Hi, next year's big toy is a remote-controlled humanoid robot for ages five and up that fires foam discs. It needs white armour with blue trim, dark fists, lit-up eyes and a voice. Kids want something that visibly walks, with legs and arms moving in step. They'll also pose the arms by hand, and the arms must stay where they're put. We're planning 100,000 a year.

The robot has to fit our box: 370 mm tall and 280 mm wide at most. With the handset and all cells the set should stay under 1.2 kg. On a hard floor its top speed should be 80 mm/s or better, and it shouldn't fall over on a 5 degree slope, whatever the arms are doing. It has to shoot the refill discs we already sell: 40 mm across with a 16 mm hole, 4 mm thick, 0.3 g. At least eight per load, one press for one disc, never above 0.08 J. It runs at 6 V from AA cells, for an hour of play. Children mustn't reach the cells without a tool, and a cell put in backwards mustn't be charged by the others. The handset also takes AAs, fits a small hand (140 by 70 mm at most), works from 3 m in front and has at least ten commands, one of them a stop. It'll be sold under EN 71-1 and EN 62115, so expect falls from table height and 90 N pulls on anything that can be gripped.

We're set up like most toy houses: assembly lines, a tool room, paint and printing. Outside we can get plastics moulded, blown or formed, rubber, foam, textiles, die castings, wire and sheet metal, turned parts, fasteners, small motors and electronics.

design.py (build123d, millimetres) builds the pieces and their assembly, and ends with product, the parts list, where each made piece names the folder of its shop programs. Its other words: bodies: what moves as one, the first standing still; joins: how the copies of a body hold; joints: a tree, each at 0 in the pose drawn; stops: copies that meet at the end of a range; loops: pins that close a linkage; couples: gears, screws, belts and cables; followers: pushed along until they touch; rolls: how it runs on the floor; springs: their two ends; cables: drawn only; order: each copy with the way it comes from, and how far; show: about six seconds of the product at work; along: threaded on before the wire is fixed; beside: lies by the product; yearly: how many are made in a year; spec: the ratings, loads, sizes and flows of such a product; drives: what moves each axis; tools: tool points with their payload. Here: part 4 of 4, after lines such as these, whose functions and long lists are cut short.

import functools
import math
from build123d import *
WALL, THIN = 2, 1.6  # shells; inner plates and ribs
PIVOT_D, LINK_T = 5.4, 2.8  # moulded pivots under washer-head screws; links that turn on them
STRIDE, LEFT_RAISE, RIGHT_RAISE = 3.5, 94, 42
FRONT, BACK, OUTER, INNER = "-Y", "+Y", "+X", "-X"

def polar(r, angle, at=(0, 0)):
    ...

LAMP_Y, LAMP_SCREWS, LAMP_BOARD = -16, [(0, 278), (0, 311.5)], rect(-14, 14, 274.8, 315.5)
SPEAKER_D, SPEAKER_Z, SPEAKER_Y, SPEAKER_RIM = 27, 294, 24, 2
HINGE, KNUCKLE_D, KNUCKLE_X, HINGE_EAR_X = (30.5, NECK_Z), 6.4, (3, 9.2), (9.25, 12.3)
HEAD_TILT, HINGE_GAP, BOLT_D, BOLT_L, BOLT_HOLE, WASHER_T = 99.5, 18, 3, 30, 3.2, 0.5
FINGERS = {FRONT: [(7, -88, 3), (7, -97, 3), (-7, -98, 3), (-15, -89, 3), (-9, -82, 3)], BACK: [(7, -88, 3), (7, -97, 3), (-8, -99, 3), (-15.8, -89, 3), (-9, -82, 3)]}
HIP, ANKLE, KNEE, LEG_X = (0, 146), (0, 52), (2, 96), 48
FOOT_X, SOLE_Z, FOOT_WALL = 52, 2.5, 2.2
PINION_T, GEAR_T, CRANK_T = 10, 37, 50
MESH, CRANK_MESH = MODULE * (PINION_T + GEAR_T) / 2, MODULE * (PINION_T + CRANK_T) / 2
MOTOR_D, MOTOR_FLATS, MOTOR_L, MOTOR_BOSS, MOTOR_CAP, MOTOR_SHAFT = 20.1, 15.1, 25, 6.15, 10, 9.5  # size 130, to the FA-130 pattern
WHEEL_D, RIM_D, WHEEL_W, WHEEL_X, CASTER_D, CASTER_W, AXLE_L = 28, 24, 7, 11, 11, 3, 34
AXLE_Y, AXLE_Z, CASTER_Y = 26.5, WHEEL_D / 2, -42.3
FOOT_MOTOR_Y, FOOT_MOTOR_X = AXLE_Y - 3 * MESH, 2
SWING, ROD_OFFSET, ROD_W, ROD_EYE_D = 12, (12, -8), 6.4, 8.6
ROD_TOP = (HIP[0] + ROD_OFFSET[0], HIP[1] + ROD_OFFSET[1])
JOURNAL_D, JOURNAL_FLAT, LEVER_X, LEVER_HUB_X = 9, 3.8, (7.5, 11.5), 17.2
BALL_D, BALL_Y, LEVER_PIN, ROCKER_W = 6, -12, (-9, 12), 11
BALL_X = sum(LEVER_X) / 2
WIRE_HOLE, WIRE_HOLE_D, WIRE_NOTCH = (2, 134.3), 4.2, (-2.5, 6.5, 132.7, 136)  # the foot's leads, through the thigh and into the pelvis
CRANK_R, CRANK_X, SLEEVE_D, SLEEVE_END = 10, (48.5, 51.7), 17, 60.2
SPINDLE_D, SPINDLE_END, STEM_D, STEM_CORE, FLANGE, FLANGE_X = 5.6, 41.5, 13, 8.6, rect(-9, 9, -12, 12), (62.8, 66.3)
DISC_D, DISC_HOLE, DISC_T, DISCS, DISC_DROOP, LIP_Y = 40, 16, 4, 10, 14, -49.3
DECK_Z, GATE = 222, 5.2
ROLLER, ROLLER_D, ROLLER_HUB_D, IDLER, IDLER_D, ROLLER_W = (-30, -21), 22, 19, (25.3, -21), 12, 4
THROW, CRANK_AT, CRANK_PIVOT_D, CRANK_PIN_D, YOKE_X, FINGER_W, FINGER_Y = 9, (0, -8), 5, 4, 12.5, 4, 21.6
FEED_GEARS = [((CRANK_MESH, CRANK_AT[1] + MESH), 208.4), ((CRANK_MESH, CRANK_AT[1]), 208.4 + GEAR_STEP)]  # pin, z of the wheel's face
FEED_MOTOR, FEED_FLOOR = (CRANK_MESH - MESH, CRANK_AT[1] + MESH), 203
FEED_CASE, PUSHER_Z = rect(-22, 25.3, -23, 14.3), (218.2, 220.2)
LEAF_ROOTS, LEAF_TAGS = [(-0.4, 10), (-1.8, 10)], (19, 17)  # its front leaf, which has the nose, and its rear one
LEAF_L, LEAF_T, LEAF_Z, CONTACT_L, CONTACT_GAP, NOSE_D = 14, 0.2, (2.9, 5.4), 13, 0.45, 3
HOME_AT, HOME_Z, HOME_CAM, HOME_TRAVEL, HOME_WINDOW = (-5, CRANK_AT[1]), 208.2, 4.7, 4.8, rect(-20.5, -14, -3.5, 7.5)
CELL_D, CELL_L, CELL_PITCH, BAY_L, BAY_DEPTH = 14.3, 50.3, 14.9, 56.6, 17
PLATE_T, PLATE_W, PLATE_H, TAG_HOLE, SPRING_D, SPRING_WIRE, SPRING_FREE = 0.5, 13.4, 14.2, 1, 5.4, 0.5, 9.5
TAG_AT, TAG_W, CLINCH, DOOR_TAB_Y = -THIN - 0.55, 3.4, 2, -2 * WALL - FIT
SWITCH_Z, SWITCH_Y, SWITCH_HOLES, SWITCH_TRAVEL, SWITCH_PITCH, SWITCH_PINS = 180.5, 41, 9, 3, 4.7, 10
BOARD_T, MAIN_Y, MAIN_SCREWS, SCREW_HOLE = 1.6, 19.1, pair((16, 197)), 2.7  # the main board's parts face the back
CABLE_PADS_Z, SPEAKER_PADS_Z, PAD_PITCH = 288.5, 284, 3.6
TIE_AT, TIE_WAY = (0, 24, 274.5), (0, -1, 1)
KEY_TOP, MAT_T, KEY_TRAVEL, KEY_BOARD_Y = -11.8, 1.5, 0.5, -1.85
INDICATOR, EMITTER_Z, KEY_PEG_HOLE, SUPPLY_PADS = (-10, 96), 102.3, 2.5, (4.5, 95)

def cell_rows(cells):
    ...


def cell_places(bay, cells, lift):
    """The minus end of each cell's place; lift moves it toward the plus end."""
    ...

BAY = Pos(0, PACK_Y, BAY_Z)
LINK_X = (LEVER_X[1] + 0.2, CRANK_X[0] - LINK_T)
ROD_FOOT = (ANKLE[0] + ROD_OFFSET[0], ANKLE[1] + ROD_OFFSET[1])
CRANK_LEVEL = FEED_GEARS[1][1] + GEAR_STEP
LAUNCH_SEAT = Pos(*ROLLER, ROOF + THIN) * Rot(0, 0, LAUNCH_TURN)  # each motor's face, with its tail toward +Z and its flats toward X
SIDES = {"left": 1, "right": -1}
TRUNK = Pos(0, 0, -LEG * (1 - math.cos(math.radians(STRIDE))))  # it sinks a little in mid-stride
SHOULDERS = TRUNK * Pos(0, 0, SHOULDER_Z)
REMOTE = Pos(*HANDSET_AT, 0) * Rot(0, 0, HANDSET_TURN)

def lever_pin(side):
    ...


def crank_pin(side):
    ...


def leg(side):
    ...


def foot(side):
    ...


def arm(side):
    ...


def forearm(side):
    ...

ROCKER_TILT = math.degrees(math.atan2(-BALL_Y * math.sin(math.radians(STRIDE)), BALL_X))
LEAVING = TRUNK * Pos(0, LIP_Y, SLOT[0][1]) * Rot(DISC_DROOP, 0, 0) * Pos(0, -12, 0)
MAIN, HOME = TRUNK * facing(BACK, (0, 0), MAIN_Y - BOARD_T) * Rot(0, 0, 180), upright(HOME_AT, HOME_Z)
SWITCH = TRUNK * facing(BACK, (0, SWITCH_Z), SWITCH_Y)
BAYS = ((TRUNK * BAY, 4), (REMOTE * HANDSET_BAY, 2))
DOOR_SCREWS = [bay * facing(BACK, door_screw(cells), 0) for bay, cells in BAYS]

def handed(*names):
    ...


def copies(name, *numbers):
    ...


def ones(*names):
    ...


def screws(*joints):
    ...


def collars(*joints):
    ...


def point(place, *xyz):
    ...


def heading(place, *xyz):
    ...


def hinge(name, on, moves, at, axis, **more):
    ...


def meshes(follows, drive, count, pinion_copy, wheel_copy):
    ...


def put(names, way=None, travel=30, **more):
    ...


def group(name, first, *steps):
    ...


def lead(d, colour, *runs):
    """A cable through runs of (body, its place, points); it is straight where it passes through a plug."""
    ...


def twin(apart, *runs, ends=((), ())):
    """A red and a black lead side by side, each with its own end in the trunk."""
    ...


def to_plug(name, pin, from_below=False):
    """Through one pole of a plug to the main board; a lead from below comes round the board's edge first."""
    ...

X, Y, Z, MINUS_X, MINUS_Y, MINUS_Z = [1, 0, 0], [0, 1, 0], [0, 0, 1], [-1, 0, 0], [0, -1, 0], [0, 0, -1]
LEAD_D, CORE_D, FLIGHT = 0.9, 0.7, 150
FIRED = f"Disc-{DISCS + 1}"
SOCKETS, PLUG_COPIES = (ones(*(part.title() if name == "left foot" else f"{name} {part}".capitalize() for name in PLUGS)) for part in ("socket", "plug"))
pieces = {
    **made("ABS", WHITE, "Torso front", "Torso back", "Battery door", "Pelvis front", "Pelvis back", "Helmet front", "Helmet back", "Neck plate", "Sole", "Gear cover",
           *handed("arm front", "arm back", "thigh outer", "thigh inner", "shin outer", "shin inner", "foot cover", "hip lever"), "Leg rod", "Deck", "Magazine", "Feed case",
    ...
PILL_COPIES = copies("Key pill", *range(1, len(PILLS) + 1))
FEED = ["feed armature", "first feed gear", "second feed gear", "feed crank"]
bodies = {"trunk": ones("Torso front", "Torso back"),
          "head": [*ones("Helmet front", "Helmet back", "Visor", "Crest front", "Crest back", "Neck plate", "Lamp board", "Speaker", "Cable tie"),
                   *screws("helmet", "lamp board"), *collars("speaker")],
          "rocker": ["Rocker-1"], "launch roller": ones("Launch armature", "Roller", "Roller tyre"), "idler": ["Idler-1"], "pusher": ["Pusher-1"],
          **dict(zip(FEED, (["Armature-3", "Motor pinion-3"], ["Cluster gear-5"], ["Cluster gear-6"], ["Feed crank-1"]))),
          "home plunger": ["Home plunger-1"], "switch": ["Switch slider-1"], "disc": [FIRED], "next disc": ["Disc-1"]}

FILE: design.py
joins = [*([f"Crest {half}-1", f"Helmet {half}-1", "glue"] for half in ("front", "back")), ["Belly lens-1", "Torso front-1", "glue"], ["Roller-1", "Launch armature-1", "press"],
         ["Roller tyre-1", "Roller-1", "overmould"], ["Home switch-1", "Feed case-1", "glue"],
         ["Door insert-1", "Torso back-1", "press"], ["Door insert-2", "Handset back-1", "press"],  # knurled, and pressed in hot
         *([a, b, "press"] for a, b in zip(PLUG_COPIES, SOCKETS)),  # their friction locks
         *([pill_copy, "Key mat-1", "overmould"] for pill_copy in PILL_COPIES),
         *([f"Bridge contact-{k}", "Torso back-1" if k < 4 else "Handset back-1", "stake"] for k in (1, 2, 3, 4)),  # by a bent tag
         *([f"Motor pinion-{k}", f"Armature-{k}", "press"] for k in (1, 2, 3)),
         *([name, "Main board-1", "solder"] for name in SOCKETS), *([name, "Key board-1", "solder"] for name in ones("Emitter", "Indicator"))]
SPRUNG = ["End contact-1", *copies("Bridge contact", 1, 2, 3), "End contact-3", "Bridge contact-4"]  # the contact under each cell's spring
joins += [[f"Cell spring-{k}", plate, "solder"] for k, plate in enumerate(SPRUNG, 1)]

joints = [hinge("head", "trunk", "head", point(TRUNK, 0, *HINGE), MINUS_X, range=[0, HEAD_TILT], holds_by=ones("Magazine", "Neck plate")),
          hinge("rocker", "trunk", "rocker", point(TRUNK, 0, BALL_Y, HIP[1]), Y),
          hinge("launch roller", "trunk", "launch roller", point(TRUNK, *ROLLER, DECK_Z + GATE / 2), Z),
          hinge("idler", "trunk", "idler", point(TRUNK, *IDLER, DECK_Z + GATE / 2), Z),  # each disc turns it in passing
          *(hinge(name, "trunk", name, point(TRUNK, *at, z), Z) for name, (at, z) in zip(FEED, [(FEED_MOTOR, FEED_FLOOR), *FEED_GEARS, (CRANK_AT, CRANK_LEVEL)])),
          {"name": "pusher", "type": "slide", "on": "trunk", "moves": "pusher", "at": point(TRUNK, 0, 0, PUSHER_Z[0]), "axis": MINUS_Y, "range": [0, 2 * THROW]},
          hinge("home plunger", "trunk", "home plunger", point(HOME, *LEAF_ROOTS[0], sum(LEAF_Z) / 2), Z, range=[0, HOME_TRAVEL]),
          {"name": "switch", "type": "slide", "on": "trunk", "moves": "switch", "at": point(SWITCH, 0, 0, 0), "axis": X, "range": [-SWITCH_TRAVEL, 0]},
          {"name": "disc", "type": "slide", "on": "trunk", "moves": "disc", "at": point(LEAVING, 0, 0, 0), "axis": heading(LEAVING, 0, -1, 0), "range": [0, FLIGHT], "loose": True},
          {"name": "next disc", "type": "slide", "on": "trunk", "moves": "next disc", "at": point(TRUNK, 0, 0, DECK_Z), "axis": MINUS_Y, "range": [0, FLIGHT], "loose": True,
           "after": {"disc": FLIGHT}}]
stops = [{"joint": "switch", "at": end, "between": ones("Switch slider", "Switch")} for end in (-SWITCH_TRAVEL, 0)]
stops += [{"joint": "home plunger", "at": end, "between": ones("Home plunger", "Home switch")} for end in (0, HOME_TRAVEL)]
followers = [{"joint": "home plunger", "between": ones("Home plunger", "Feed crank"), "toward": 1}]
stops += [{"joint": "head", "at": 0, "between": ones("Neck plate", "Magazine")}, {"joint": "head", "at": HEAD_TILT, "between": ones("Helmet back", "Torso back")}]
loops = [{"between": ["pusher", "feed crank"], "type": "slot", "at": point(TRUNK, CRANK_AT[0], CRANK_AT[1] + THROW, sum(PUSHER_Z) / 2), "axis": Z, "along": X}]
couples = [meshes(FEED[2], FEED[3], CRANK_T, "Cluster gear-6", "Feed crank-1"), meshes(FEED[1], FEED[2], GEAR_T, "Cluster gear-5", "Cluster gear-6"),
           meshes(FEED[0], FEED[1], GEAR_T, "Motor pinion-3", "Cluster gear-5")]
springs, limb_steps = [], []

# The slow motor gives 0.83 mN m at 3800 rpm and stalls at 4.3; the trains of 50.7 and 68.5 to 1 pass on 65%. The fast one gives 0.75 at 9000 rpm.
drives = [{"joint": "launch roller", "by": ones("Launch motor", "Launch armature"), "rated": 0.00075, "peak": 0.0036, "speed": 54000},
          {"joint": "feed crank", "by": ["Motor-3", "Armature-3"], "rated": 0.036, "peak": 0.19, "speed": 330}]

# Rails: 6 V from four AA cells, through the slide switch, a resettable fuse of 1.1 A and a MOSFET against reversed cells (0.7 A in use, 2.3 A as all motors start);
#   3.3 V, 60 mA, from the main board's regulator, for the controller, the sound memory, the lamps and the infrared receiver;
#   3 V, 0.1 A, from two AA cells in the handset, with a fuse and a MOSFET of their own.
# Each motor has a resettable fuse of its own, which holds its running current and trips when it is stalled.
# Foot motors: a bridge of four MOSFETs each (3 A), by twin leads down the waist, the hip and the leg.
# Launch motor and feed motor: a MOSFET with a flyback diode each (3 A), by twin leads. The home switch: an input of the controller, by the feed motor's plug.
# Visor lamps, infrared receiver and speaker: the controller's pins, a transistor and an amplifier, by six leads round the barrel of the head's hinge.
# The handset's stop key stops all motors; the slide switch cuts the supply.
# Loops in the leads let the sole, the back and the handset's back lie beside the rest while they are wired, and let the head tip back.
TAG = (-BAY_L / 2 + PLATE_T / 2, TAG_AT - BAY_DEPTH)
SWITCH_PIN_Y = SWITCH_Y - SWITCH_PINS
HARNESS = [(33.5, 30.6, 216.5), (35, 30, 223), (34, 28, 234), (23, 28, 247), (14, 33.3, 251.6), (7.5, 32, 251.6), (5.5, 28.4, 246), (4.8, 27.5, 238), (0, 26.8, 233.5), (-4.8, 26, 238),
           (-3, 25.4, 249), (0, 25.4, 260), (0, 26.2, 270.3), TIE_AT, (0, 17, 279), (1, 0, 286)]
SUPPLY_LOOP = [(-34, 26, 203.5), (-42.5, 24.5, 209), (-43, 23, 224), (-42, 23, 243), (-40.5, 27.5, 248), (-39.5, 31.5, 243), (-38, 33, 224)]
HANDSET_LOOP = [(7.9, 1.4, 85), (11.5, 1, 87), (15, 1, 84), (17.8, 1.2, 77), (20, 6, 68), (20, 10.5, 49), (20, 9.4, 44.5), (20, 6.3, 43), (20, 3.2, 44.5), (20, 2, 49), (16.6, 1, 70),
                (16.4, 0.9, 86), (10, 1.4, 92), (6.3, 1.4, 94.2)]


def strand(k):
    """One of the six leads that lie round the harness's middle."""
    middle, across, points = [Vector(p) for p in HARNESS], Vector(Z), []
    for n, p in enumerate(middle):
        way = (middle[min(n + 1, len(middle) - 1)] - middle[max(n - 1, 0)]).normalized()
        across = (across - way * across.dot(way)).normalized()
        u, v = polar(CORE_D, 60 * k)
        points.append(tuple(p + across * u + way.cross(across) * v))
    return points


cables = [lead(LEAD_D, "black", ("trunk", TRUNK * BAY, [(*TAG, cell_rows(4)[0])]),
               ("trunk", TRUNK, [(-31.2, 30.2, 196), *SUPPLY_LOOP, (-36.9, 32.2, 215), *to_plug("supply", 2)])),
          lead(LEAD_D, "red", ("trunk", TRUNK * BAY, [(*TAG, cell_rows(4)[-1])]),
               ("trunk", TRUNK, [(-31, 29.6, 236), (-32, 32, 226), (-31.8, 31.5, 207), (-26, 30, 200), (-13, 30, 188), (-8, 28.2, 182), (-SWITCH_PITCH, SWITCH_PIN_Y, SWITCH_Z)])),
          lead(LEAD_D, "red", ("trunk", TRUNK, [(0, SWITCH_PIN_Y, SWITCH_Z), (-3, 27.5, 180), (-9.5, 26.5, 183.5), (-20, 28.5, 197)]), ("trunk", TRUNK * Pos(1.2, 0, 0.3), SUPPLY_LOOP),
               ("trunk", TRUNK, [(-34.6, 32.2, 215), *to_plug("supply", 1)])),
          *twin((0, 0, 1.2), ("trunk", TRUNK * LAUNCH_SEAT, [(0, MOTOR_D / 2, MOTOR_L - 3)]),
                ("trunk", TRUNK, [(-25, -7, 250.5), (-30, 6, 246), (-34, 22, 236), (-34.5, 27.6, 227), (-32.5, 28.3, 219), (-28.5, 28.2, 215.5)]), ends=[to_plug("launch", pin) for pin in (1, 2)]),
          *twin((2, 0, 0), ("trunk", TRUNK, [(FEED_MOTOR[0], FEED_MOTOR[1] + MOTOR_D / 2, 181.5)]), ends=[to_plug("feed", pin, True) for pin in (1, 2)]),
          *(lead(LEAD_D, "white", ("trunk", HOME, [(u, tag, sum(LEAF_Z) / 2) for u in (root[0] - LEAF_T / 2, -5)]),
                 ("trunk", TRUNK, [(x + 3.5, y, 211), (x + 0.5, y - 3.5, 208), (x, 3, 204), (x + 1, 4, 198), (x + 5, 11, 185.5), *to_plug("feed", pin, True)]))
            for pin, x, y, root, tag in zip((4, 3), (-19.4, -18), (9.5, 7.5), LEAF_ROOTS, LEAF_TAGS)),
          *(lead(CORE_D, colour, ("trunk", TRUNK, to_plug("head", k + 1)[::-1] + strand(k)[:-4]),
                 ("head", TRUNK, strand(k)[-4:] + [((k - 2.5) * PAD_PITCH, LAMP_Y + BOARD_T, CABLE_PADS_Z)]))
            for k, colour in enumerate(("green", "white", "blue", "yellow", "black", "red"))),
          *twin((PAD_PITCH, 0, 0), ("head", TRUNK, [(0, LAMP_Y + BOARD_T, SPEAKER_PADS_Z), (-4, 0, 283), (-2, 12, 285), (0, SPEAKER_Y - 2.6, SPEAKER_Z - 9.5)])),
          *(lead(LEAD_D, colour, ("trunk", BAYS[1][0], [(*TAG, z)]),
                 ("trunk", REMOTE, [(math.copysign(x, z), y, up) for x, y, up in [*HANDSET_LOOP, (SUPPLY_PADS[0], KEY_BOARD_Y + BOARD_T, SUPPLY_PADS[1])]]))
            for colour, z in zip(("black", "red"), cell_rows(2)))]

for k, (name, side) in enumerate(SIDES.items(), 1):
    Name, out, inside = name.title(), [side, 0, 0], [-side, 0, 0]
    first, second = copies("Cluster gear", 2 * k - 1, 2 * k)
    pins, drive_wheels, tyres, front_wheels = (copies(piece, 2 * k - 1, 2 * k) for piece in ("Gear pin", "Wheel", "Tyre", "Front wheel"))
    thigh, shin, arm_shell, fist = (ones(f"{Name} {limb} {a}", f"{Name} {limb} {b}") for limb, a, b in
                                    (("thigh", "outer", "inner"), ("shin", "outer", "inner"), ("arm", "front", "back"), ("fist", "front", "back")))
    lever, link_copy, cover = ones(f"{Name} hip lever", f"{Name} arm link", f"{Name} foot cover")
    spindle_copy, crank_copy, spring_copy, lining = (f"{piece}-{k}" for piece in ("Shoulder spindle", "Shoulder crank", "Clutch spring", "Clutch washer"))
    train = [f"{name} {part}" for part in ("armature", "first gear", "second gear", "wheels")]
    bodies |= {f"{name} leg": [*thigh, *shin, lever, f"Ankle pin-{k}", *screws(f"{name} thigh", f"{name} shin"), *collars(f"{name} lever")],
               f"{name} rod": [f"Leg rod-{k}"],
               f"{name} foot": [cover, *(f"{piece}-{k}" for piece in ("Toe panel", "Sole", "Gear cover", "Motor", "Rod pin")), *pins, *screws(f"{name} gears", f"{name} sole")],
               **dict(zip(train, ([f"Armature-{k}", f"Motor pinion-{k}"], [first], [second], [f"Axle-{k}", f"Axle gear-{k}", *drive_wheels, *tyres]))),
               f"{name} front wheels": [f"Axle-{k + 2}", *front_wheels],
               f"{name} link": [link_copy], f"{name} crank": [crank_copy],
               f"{name} arm": [*arm_shell, *fist, f"Arm cap-{k}", spindle_copy, spring_copy, lining, *screws(f"{name} arm", f"{name} fist"), *collars(f"{name} clutch")]}
    joins += [*([f"{Name} stripe {half}-1", f"Torso {half}-1", "glue"] for half in ("front", "back")),
              [f"Toe panel-{k}", cover, "glue"], [f"Arm cap-{k}", arm_shell[0], "glue"], [lever, thigh[1], "glue"], *([a, b, "glue"] for a, b in zip(thigh, shin)),
              [f"Ankle pin-{k}", shin[1], "press"], [f"Rod pin-{k}", f"Gear cover-{k}", "press"],
              *([hub, f"Axle-{k}", "press"] for hub in [f"Axle gear-{k}", *drive_wheels]), *([hub, f"Axle-{k + 2}", "press"] for hub in front_wheels),
              *([a, b, "press"] for a, b in zip(tyres, drive_wheels))]  # stretched on
    swing = [end * SWING - side * STRIDE for end in (-1, 1)]
    # Ankle, rod, link, shoulder and rocker follow the hip. The hip itself is swung, and held, by the geared wheels of its foot on the floor
    joints += [hinge(f"{name} hip", "trunk", f"{name} leg", point(TRUNK, side * LEVER_HUB_X, *HIP), X, range=swing, holds_by="load"),
               hinge(f"{name} ankle", f"{name} leg", f"{name} foot", point(foot(side), 0, *ANKLE), X),
               hinge(f"{name} rod", "trunk", f"{name} rod", point(TRUNK, side * FOOT_X, *ROD_TOP), X),
               *(hinge(part, f"{name} foot", part, point(foot(side), 0, AXLE_Y - n * MESH, AXLE_Z), X) for part, n in zip(train, (3, 2, 1, 0))),
               hinge(f"{name} front wheels", f"{name} foot", f"{name} front wheels", point(foot(side), 0, CASTER_Y, CASTER_D / 2), X),
               hinge(f"{name} link", f"{name} leg", f"{name} link", point(TRUNK, side * (LINK_X[0] + LINK_T / 2), *lever_pin(side)), X),
               hinge(f"{name} shoulder", "trunk", f"{name} crank", point(SHOULDERS, side * 56, 0, 0), X),
               hinge(f"{name} arm", f"{name} crank", f"{name} arm", point(SHOULDERS, side * 56, 0, 0), MINUS_X, holds_by=[lining, crank_copy])]
    stops += [{"joint": f"{name} hip", "at": end, "between": [thigh[1], f"Leg rod-{k}"]} for end in swing]
    loops += [{"between": [f"{name} rod", f"{name} foot"], "at": point(foot(side), 0, *ROD_FOOT), "axis": X},
              {"between": [f"{name} link", f"{name} crank"], "at": point(TRUNK, side * (LINK_X[1] + LINK_T / 2), *crank_pin(side)), "axis": X},
              {"between": ["rocker", f"{name} leg"], "type": "slot", "at": point(leg(side), side * BALL_X, HIP[0] + BALL_Y, HIP[1]), "axis": Y,
               "along": heading(Rot(0, ROCKER_TILT, 0), *Vector(side * -BALL_Y, BALL_X, 0).normalized())}]  # the ball creeps outward and back in its eye
    couples += [meshes(train[2], train[3], GEAR_T, second, f"Axle gear-{k}"), meshes(train[1], train[2], GEAR_T, first, second),
                meshes(train[0], train[1], GEAR_T, f"Motor pinion-{k}", first)]
    springs += [{"copy": spring_copy, "from": [f"{name} crank", point(SHOULDERS, side * CRANK_X[0], 0, 0)], "to": [f"{name} arm", point(SHOULDERS, side * SPINDLE_END, 0, 0)]}]
    drives += [{"joint": f"{name} wheels", "by": [f"Motor-{k}", f"Armature-{k}"], "rated": 0.027, "peak": 0.14, "speed": 450}]
    in_leg = [(FOOT_X + 9, -7, 45), (FOOT_X + 4, -7, 62)] if side > 0 else [(-FOOT_X + 9.5, -6.5, 45), (-FOOT_X + 8, -7, 62)]
    in_leg += [(side * x, y, z) for x, y, z in ((46, -1, 87), (41, 6, 110), (37, 8, 124), (32.5, 4.6, 132.5), (27, *WIRE_HOLE), (22.5, *WIRE_HOLE))]
    in_trunk = [(side * x, y, z) for x, y, z in ((17, 2.5, 134.3), (13.5, 4.5, 135.7), (12, 7, 141), (12, 11, 152), (13, 12.5, 166), (15.5, 12.5, 176), (22, 13.5, 181.5))]
    in_foot = [(FOOT_MOTOR_X + MOTOR_L, FOOT_MOTOR_Y, 21.5), (28.9, -11.5, 22.8), (26.5, -17.5, 23.3), (15, -20.5, 21), (9, -30, 19), (-3, -33, 19), (-8, -26, 21), (-2, -20.5, 26), (8, -15, 29.5), (10, -8, 34)]
    cables += twin((0.8, 0.7, 0), (f"{name} foot", foot(side), in_foot), (f"{name} leg", leg(side), in_leg), ("trunk", TRUNK, in_trunk),
                   ends=[to_plug(f"{name} foot", pin, True) for pin in (1, 2)])

    behind, lowered = heading(arm(side), 0, 1, 0), {copy: [0, 0, -9.5] for copy in (cover, f"Toe panel-{k}")}
    limb_steps += [
        *(group(f"{name} wheel {n}", hub, put(rubber, way, 10)) for n, hub, rubber, way in zip((1, 2), drive_wheels, tyres, (MINUS_X, X))),
        group(f"{name} drive axle", f"Axle-{k}", put(f"Axle gear-{k}", X), put(f"@{name} wheel 1", X), put(f"@{name} wheel 2", MINUS_X)),
        group(f"{name} front axle", f"Axle-{k + 2}", put(front_wheels[0], X), put(front_wheels[1], MINUS_X)),
        *(group(f"{name} gear {n}", pin, put(gear, X)) for n, pin, gear in zip((1, 2), pins, (first, second))),
        group(f"{name} motor", [f"Motor-{k}", f"Armature-{k}"], put(f"Motor pinion-{k}", MINUS_X, 15)),
        group(f"{name} train", f"@{name} drive axle", *(put(f"@{name} {part}", MINUS_Y) for part in ("gear 2", "gear 1", "motor"))),
        group(f"{name} shoe", cover, put(f"Toe panel-{k}", Z)),
        group(f"{name} sole", f"Sole-{k}", put(f"@{name} front axle", Z), put(f"@{name} train", Z, 45)),
        group(f"{name} outer half", shin[0], put(thigh[0], inside, 50)),
        group(f"{name} lever", lever, put(link_copy, out, 15), put(collars(f"{name} lever"), out)),
        group(f"{name} inner half", shin[1], put(thigh[1], out, 50), put(f"@{name} lever", inside)),
        # The motor's leads are laid into the open inner half. The halves close round them and the rod, while the shoe is held a little lower.
        group(f"{name} leg", f"Gear cover-{k}", put(f"@{name} shoe", Z, 70), put(f"Leg rod-{k}", Z), put(f"Rod pin-{k}", X, 50),
              put(f"@{name} inner half", inside, 70, aside=lowered), put(f"@{name} outer half", out, 70, aside=lowered),
              put(screws(f"{name} thigh", f"{name} shin"), inside, 50), put(f"Ankle pin-{k}", inside, 60),
              put(f"@{name} sole", MINUS_Z, 40), put(screws(f"{name} gears", f"{name} sole"), MINUS_Z)),
        group(f"{name} fist", fist[0], put(fist[1], behind), put(screws(f"{name} fist"), behind)),
        group(f"{name} clutch", spindle_copy, put(lining, inside), put(crank_copy, inside), put(spring_copy, inside), put(collars(f"{name} clutch"), inside)),
        group(f"{name} arm", arm_shell[0], put(f"@{name} fist", behind, 40), put(f"@{name} clutch", behind, 40), put(arm_shell[1], behind, 45), put(screws(f"{name} arm"), behind, 45),
              put(f"Arm cap-{k}", heading(forearm(side), side, 0, 0)))]


def bay_steps(n, ends, cells):
    """The insert for the door's screw, and the contacts with their springs, slid into a bay."""
    way = heading(BAYS[n][0], 0, 1, 0)
    return [put(f"Door insert-{n + 1}", way), *(put(f"@contact {k}", way) for k in cells), put(ends, way)]


def door_group(n, door_copy):
    """The screw is made captive in its door."""
    return group(door_copy[:-2].lower(), door_copy, put(f"Door screw-{n + 1}", heading(DOOR_SCREWS[n], 0, 0, 1), 15), put(f"Door clip-{n + 1}", heading(DOOR_SCREWS[n], -1, 0, 0), 45))


def door_steps(n, name, cells):
    """Cells, then the door: tabs first, swung shut and screwed."""
    bay, count = BAYS[n]
    edge, axis, along = ((0, -WALL, -count * CELL_PITCH / 2), (-1, 0, 0), (0, 0.3, 1)) if count > 2 else ((-BAY_L / 2, -WALL, 0), (0, 0, 1), (1, 0.3, 0))
    way, swung = heading(bay, 0, 1, 0), {"at": point(bay, *edge), "axis": heading(bay, *axis), "angle": 14}
    return [*(put(f"Cell-{k}", way) for k in cells), put(f"@{name}", heading(bay, *along), 70, turn=swung)]


REAR = heading(REMOTE, 0, 1, 0)
order = [
    *limb_steps,
    *(group(f"contact {k}", plate, put(f"Cell spring-{k}", heading(place, 0, 0, 1), 10))
      for k, (plate, place) in enumerate(zip(SPRUNG, [p for bay, n in BAYS for p in cell_places(bay, n, 0)]), 1)),
    group("helmet back", "Helmet back-1", put("Crest back-1", Z), put("Speaker-1", MINUS_Y, 45), put(collars("speaker"), MINUS_Y, 45)),
    group("head", "Helmet front-1", put("Crest front-1", Z), put("Visor-1", Y, 50), put("Lamp board-1", Y), put(screws("lamp board"), Y), put("Neck plate-1", Y, 40),
          put("Cable tie-1", in_place="tied"), put("@helmet back", Y, 45), put(screws("helmet"), Y, 50)),
    group("roller", "Roller-1", put("Roller tyre-1", in_place="poured")),  # in its mould
    group("feeder", "Feed case-1", put(["Motor-3", "Armature-3"], MINUS_Z, 40), put("Motor strap-2", MINUS_Z), put(screws("feed motor"), MINUS_Z), put("Motor pinion-3", Z),
          put(copies("Gear pin", 5, 6), Z), put(ones("Home switch", "Home plunger"), Z), put("Cluster gear-5", Z), put("Cluster gear-6", Z), put("Feed crank-1", Z), put("Pusher-1", Z)),
    group("launcher", "Magazine-1", put(ones("Launch motor", "Launch armature"), Z, 55), put("Motor strap-1", Z), put(screws("launch motor"), Z),
          put("@roller", MINUS_Z, 15), put("Idler-1", MINUS_Z, 15),
          put("Deck-1", MINUS_Z), put("@feeder", MINUS_Z), put(copies("Long screw", 1, 2, 3, 4), MINUS_Z, 55), *(put(f"Disc-{k + 1}", Z, 55) for k in range(DISCS)),  # the user loads these
          put("@head", Z), put("Wave washer-1", X, 45), put("Hinge bolt-1", X, 65), put("Lock nut-1", MINUS_X, 45)),
    group("main board", "Main board-1", put(SOCKETS, Y, 15)),
    door_group(0, "Battery door-1"), door_group(1, "Handset door-1"),
    group("back", "Torso back-1", *bay_steps(0, "End contact-2", (1, 2, 3, 4)), put(ones("Switch", "Switch slider"), MINUS_Y, 60), put(copies("Switch screw", 1, 2), MINUS_Y, 55),
          put(ones(*handed("stripe back")), Z, 20)),
    group("chest", "Torso front-1", put("Belly lens-1", Y, 50), put(ones(*handed("stripe front")), Z, 40)),
    group("pelvis", "Pelvis front-1", put("Rocker-1", Y), put(collars("rocker"), Y)),
    group("key board", "Key board-1", put("Emitter-1", Z, 15), put("Indicator-1", [-c for c in REAR], 15)),
    group("handset back", "Handset back-1", *bay_steps(1, "End contact-4", (5, 6))),
    group("key mat", PILL_COPIES, put("Key mat-1", [-c for c in REAR], 15)),  # in its mould
    group("handset", "Handset front-1", put("@key mat", REAR), put("@key board", REAR), put("Mast-1", REAR), put("@handset back", REAR), put(screws("handset"), REAR),
          *door_steps(1, "handset door", (5, 6))),
    group("legs", "@left leg", put(ones("Hip shaft", "Rod shaft"), MINUS_X, 70), put("@right leg", MINUS_X, 70)),
    # The chest lies on its face in a nest. Each unit goes in from above, and is screwed fast before the next.
    put("@chest"), put("@pelvis", Y, 70), put(screws("waist"), Y, 70), put("@launcher", Y, 110), put(screws("launcher"), Y, 70),
    put("@legs", Y, 150), put("Pelvis back-1", Y, 60), put(screws("pelvis"), Y, 70),
    *(step for k, (name, side) in enumerate(SIDES.items(), 1) for step in (  # each link is sprung aside, and let back onto its crank's pin
        put(f"@{name} arm", Y, 150, aside={f"{name.title()} arm link-1": [-3.4 * side, 0, 0]}), put(f"Shoulder cap-{k}", Y, 50), put(screws(f"{name} shoulder"), Y, 50))),
    put("@main board", Y, 40), put(screws("main board"), Y, 40), put(PLUG_COPIES, Y), put("@back", Y, 70), put(screws("torso"), Y, 70),
    *door_steps(0, "battery door", (1, 2, 3, 4)), put("@handset", X, 80),
    put(FIRED, heading(LEAVING, 0, -1, 0), 110)]

product = {
    "name": "Remote-controlled disc-firing toy robot", "yearly": 100000,
    "pieces": pieces, "bodies": bodies, "joins": joins, "joints": joints, "stops": stops, "loops": loops, "couples": couples, "followers": followers, "springs": springs, "drives": drives,
    "rolls": {"along": MINUS_Y, "wheels": [["left wheels", "Tyre-1"], ["right wheels", "Tyre-3"],
                                           ["left front wheels", "Front wheel-1"], ["right front wheels", "Front wheel-3"]]},
    "tools": [{"on": "Magazine-1", "at": point(TRUNK, 0, 0, DECK_Z), "payload_kg": 0.005},
              *({"on": f"{name.title()} fist front-1", "at": point(forearm(side), 0, 0, FINGERS[FRONT][1][1]), "payload_kg": 0} for name, side in SIDES.items())],  # closed fists
    "cables": cables, "order": order, "beside": ones("Handset front", "Handset back"),
    "show": [{"light": True, "seconds": 0.3},
             {"move": {"left hip": -SWING - STRIDE, "roll": 25, "left arm": -LEFT_RAISE, "right arm": -RIGHT_RAISE}, "seconds": 0.8}, {"move": {"left hip": SWING - STRIDE, "roll": 64}, "seconds": 0.7},
             {"move": {"left hip": -SWING - STRIDE, "roll": 103}, "seconds": 0.7}, {"move": {"left hip": 0, "roll": 128, "left arm": 0, "right arm": 50}, "seconds": 0.7},
             {"move": {"launch roller": -1800, "idler": 3300, "feed crank": 180, "disc": FLIGHT, "next disc": 22}, "seconds": 0.6, "steady": True},
             {"move": {"launch roller": -3600, "idler": 6600, "feed crank": 360, "next disc": FLIGHT}, "seconds": 0.6, "steady": True},
             {"move": {"head": HEAD_TILT, "right arm": 0}, "seconds": 0.9}, {"move": {"head": 0}, "seconds": 0.7}],
    "spec": {"grams": 930, "volts": 6},  # an estimate: 835 for the robot and 95 for the handset, with their cells
}
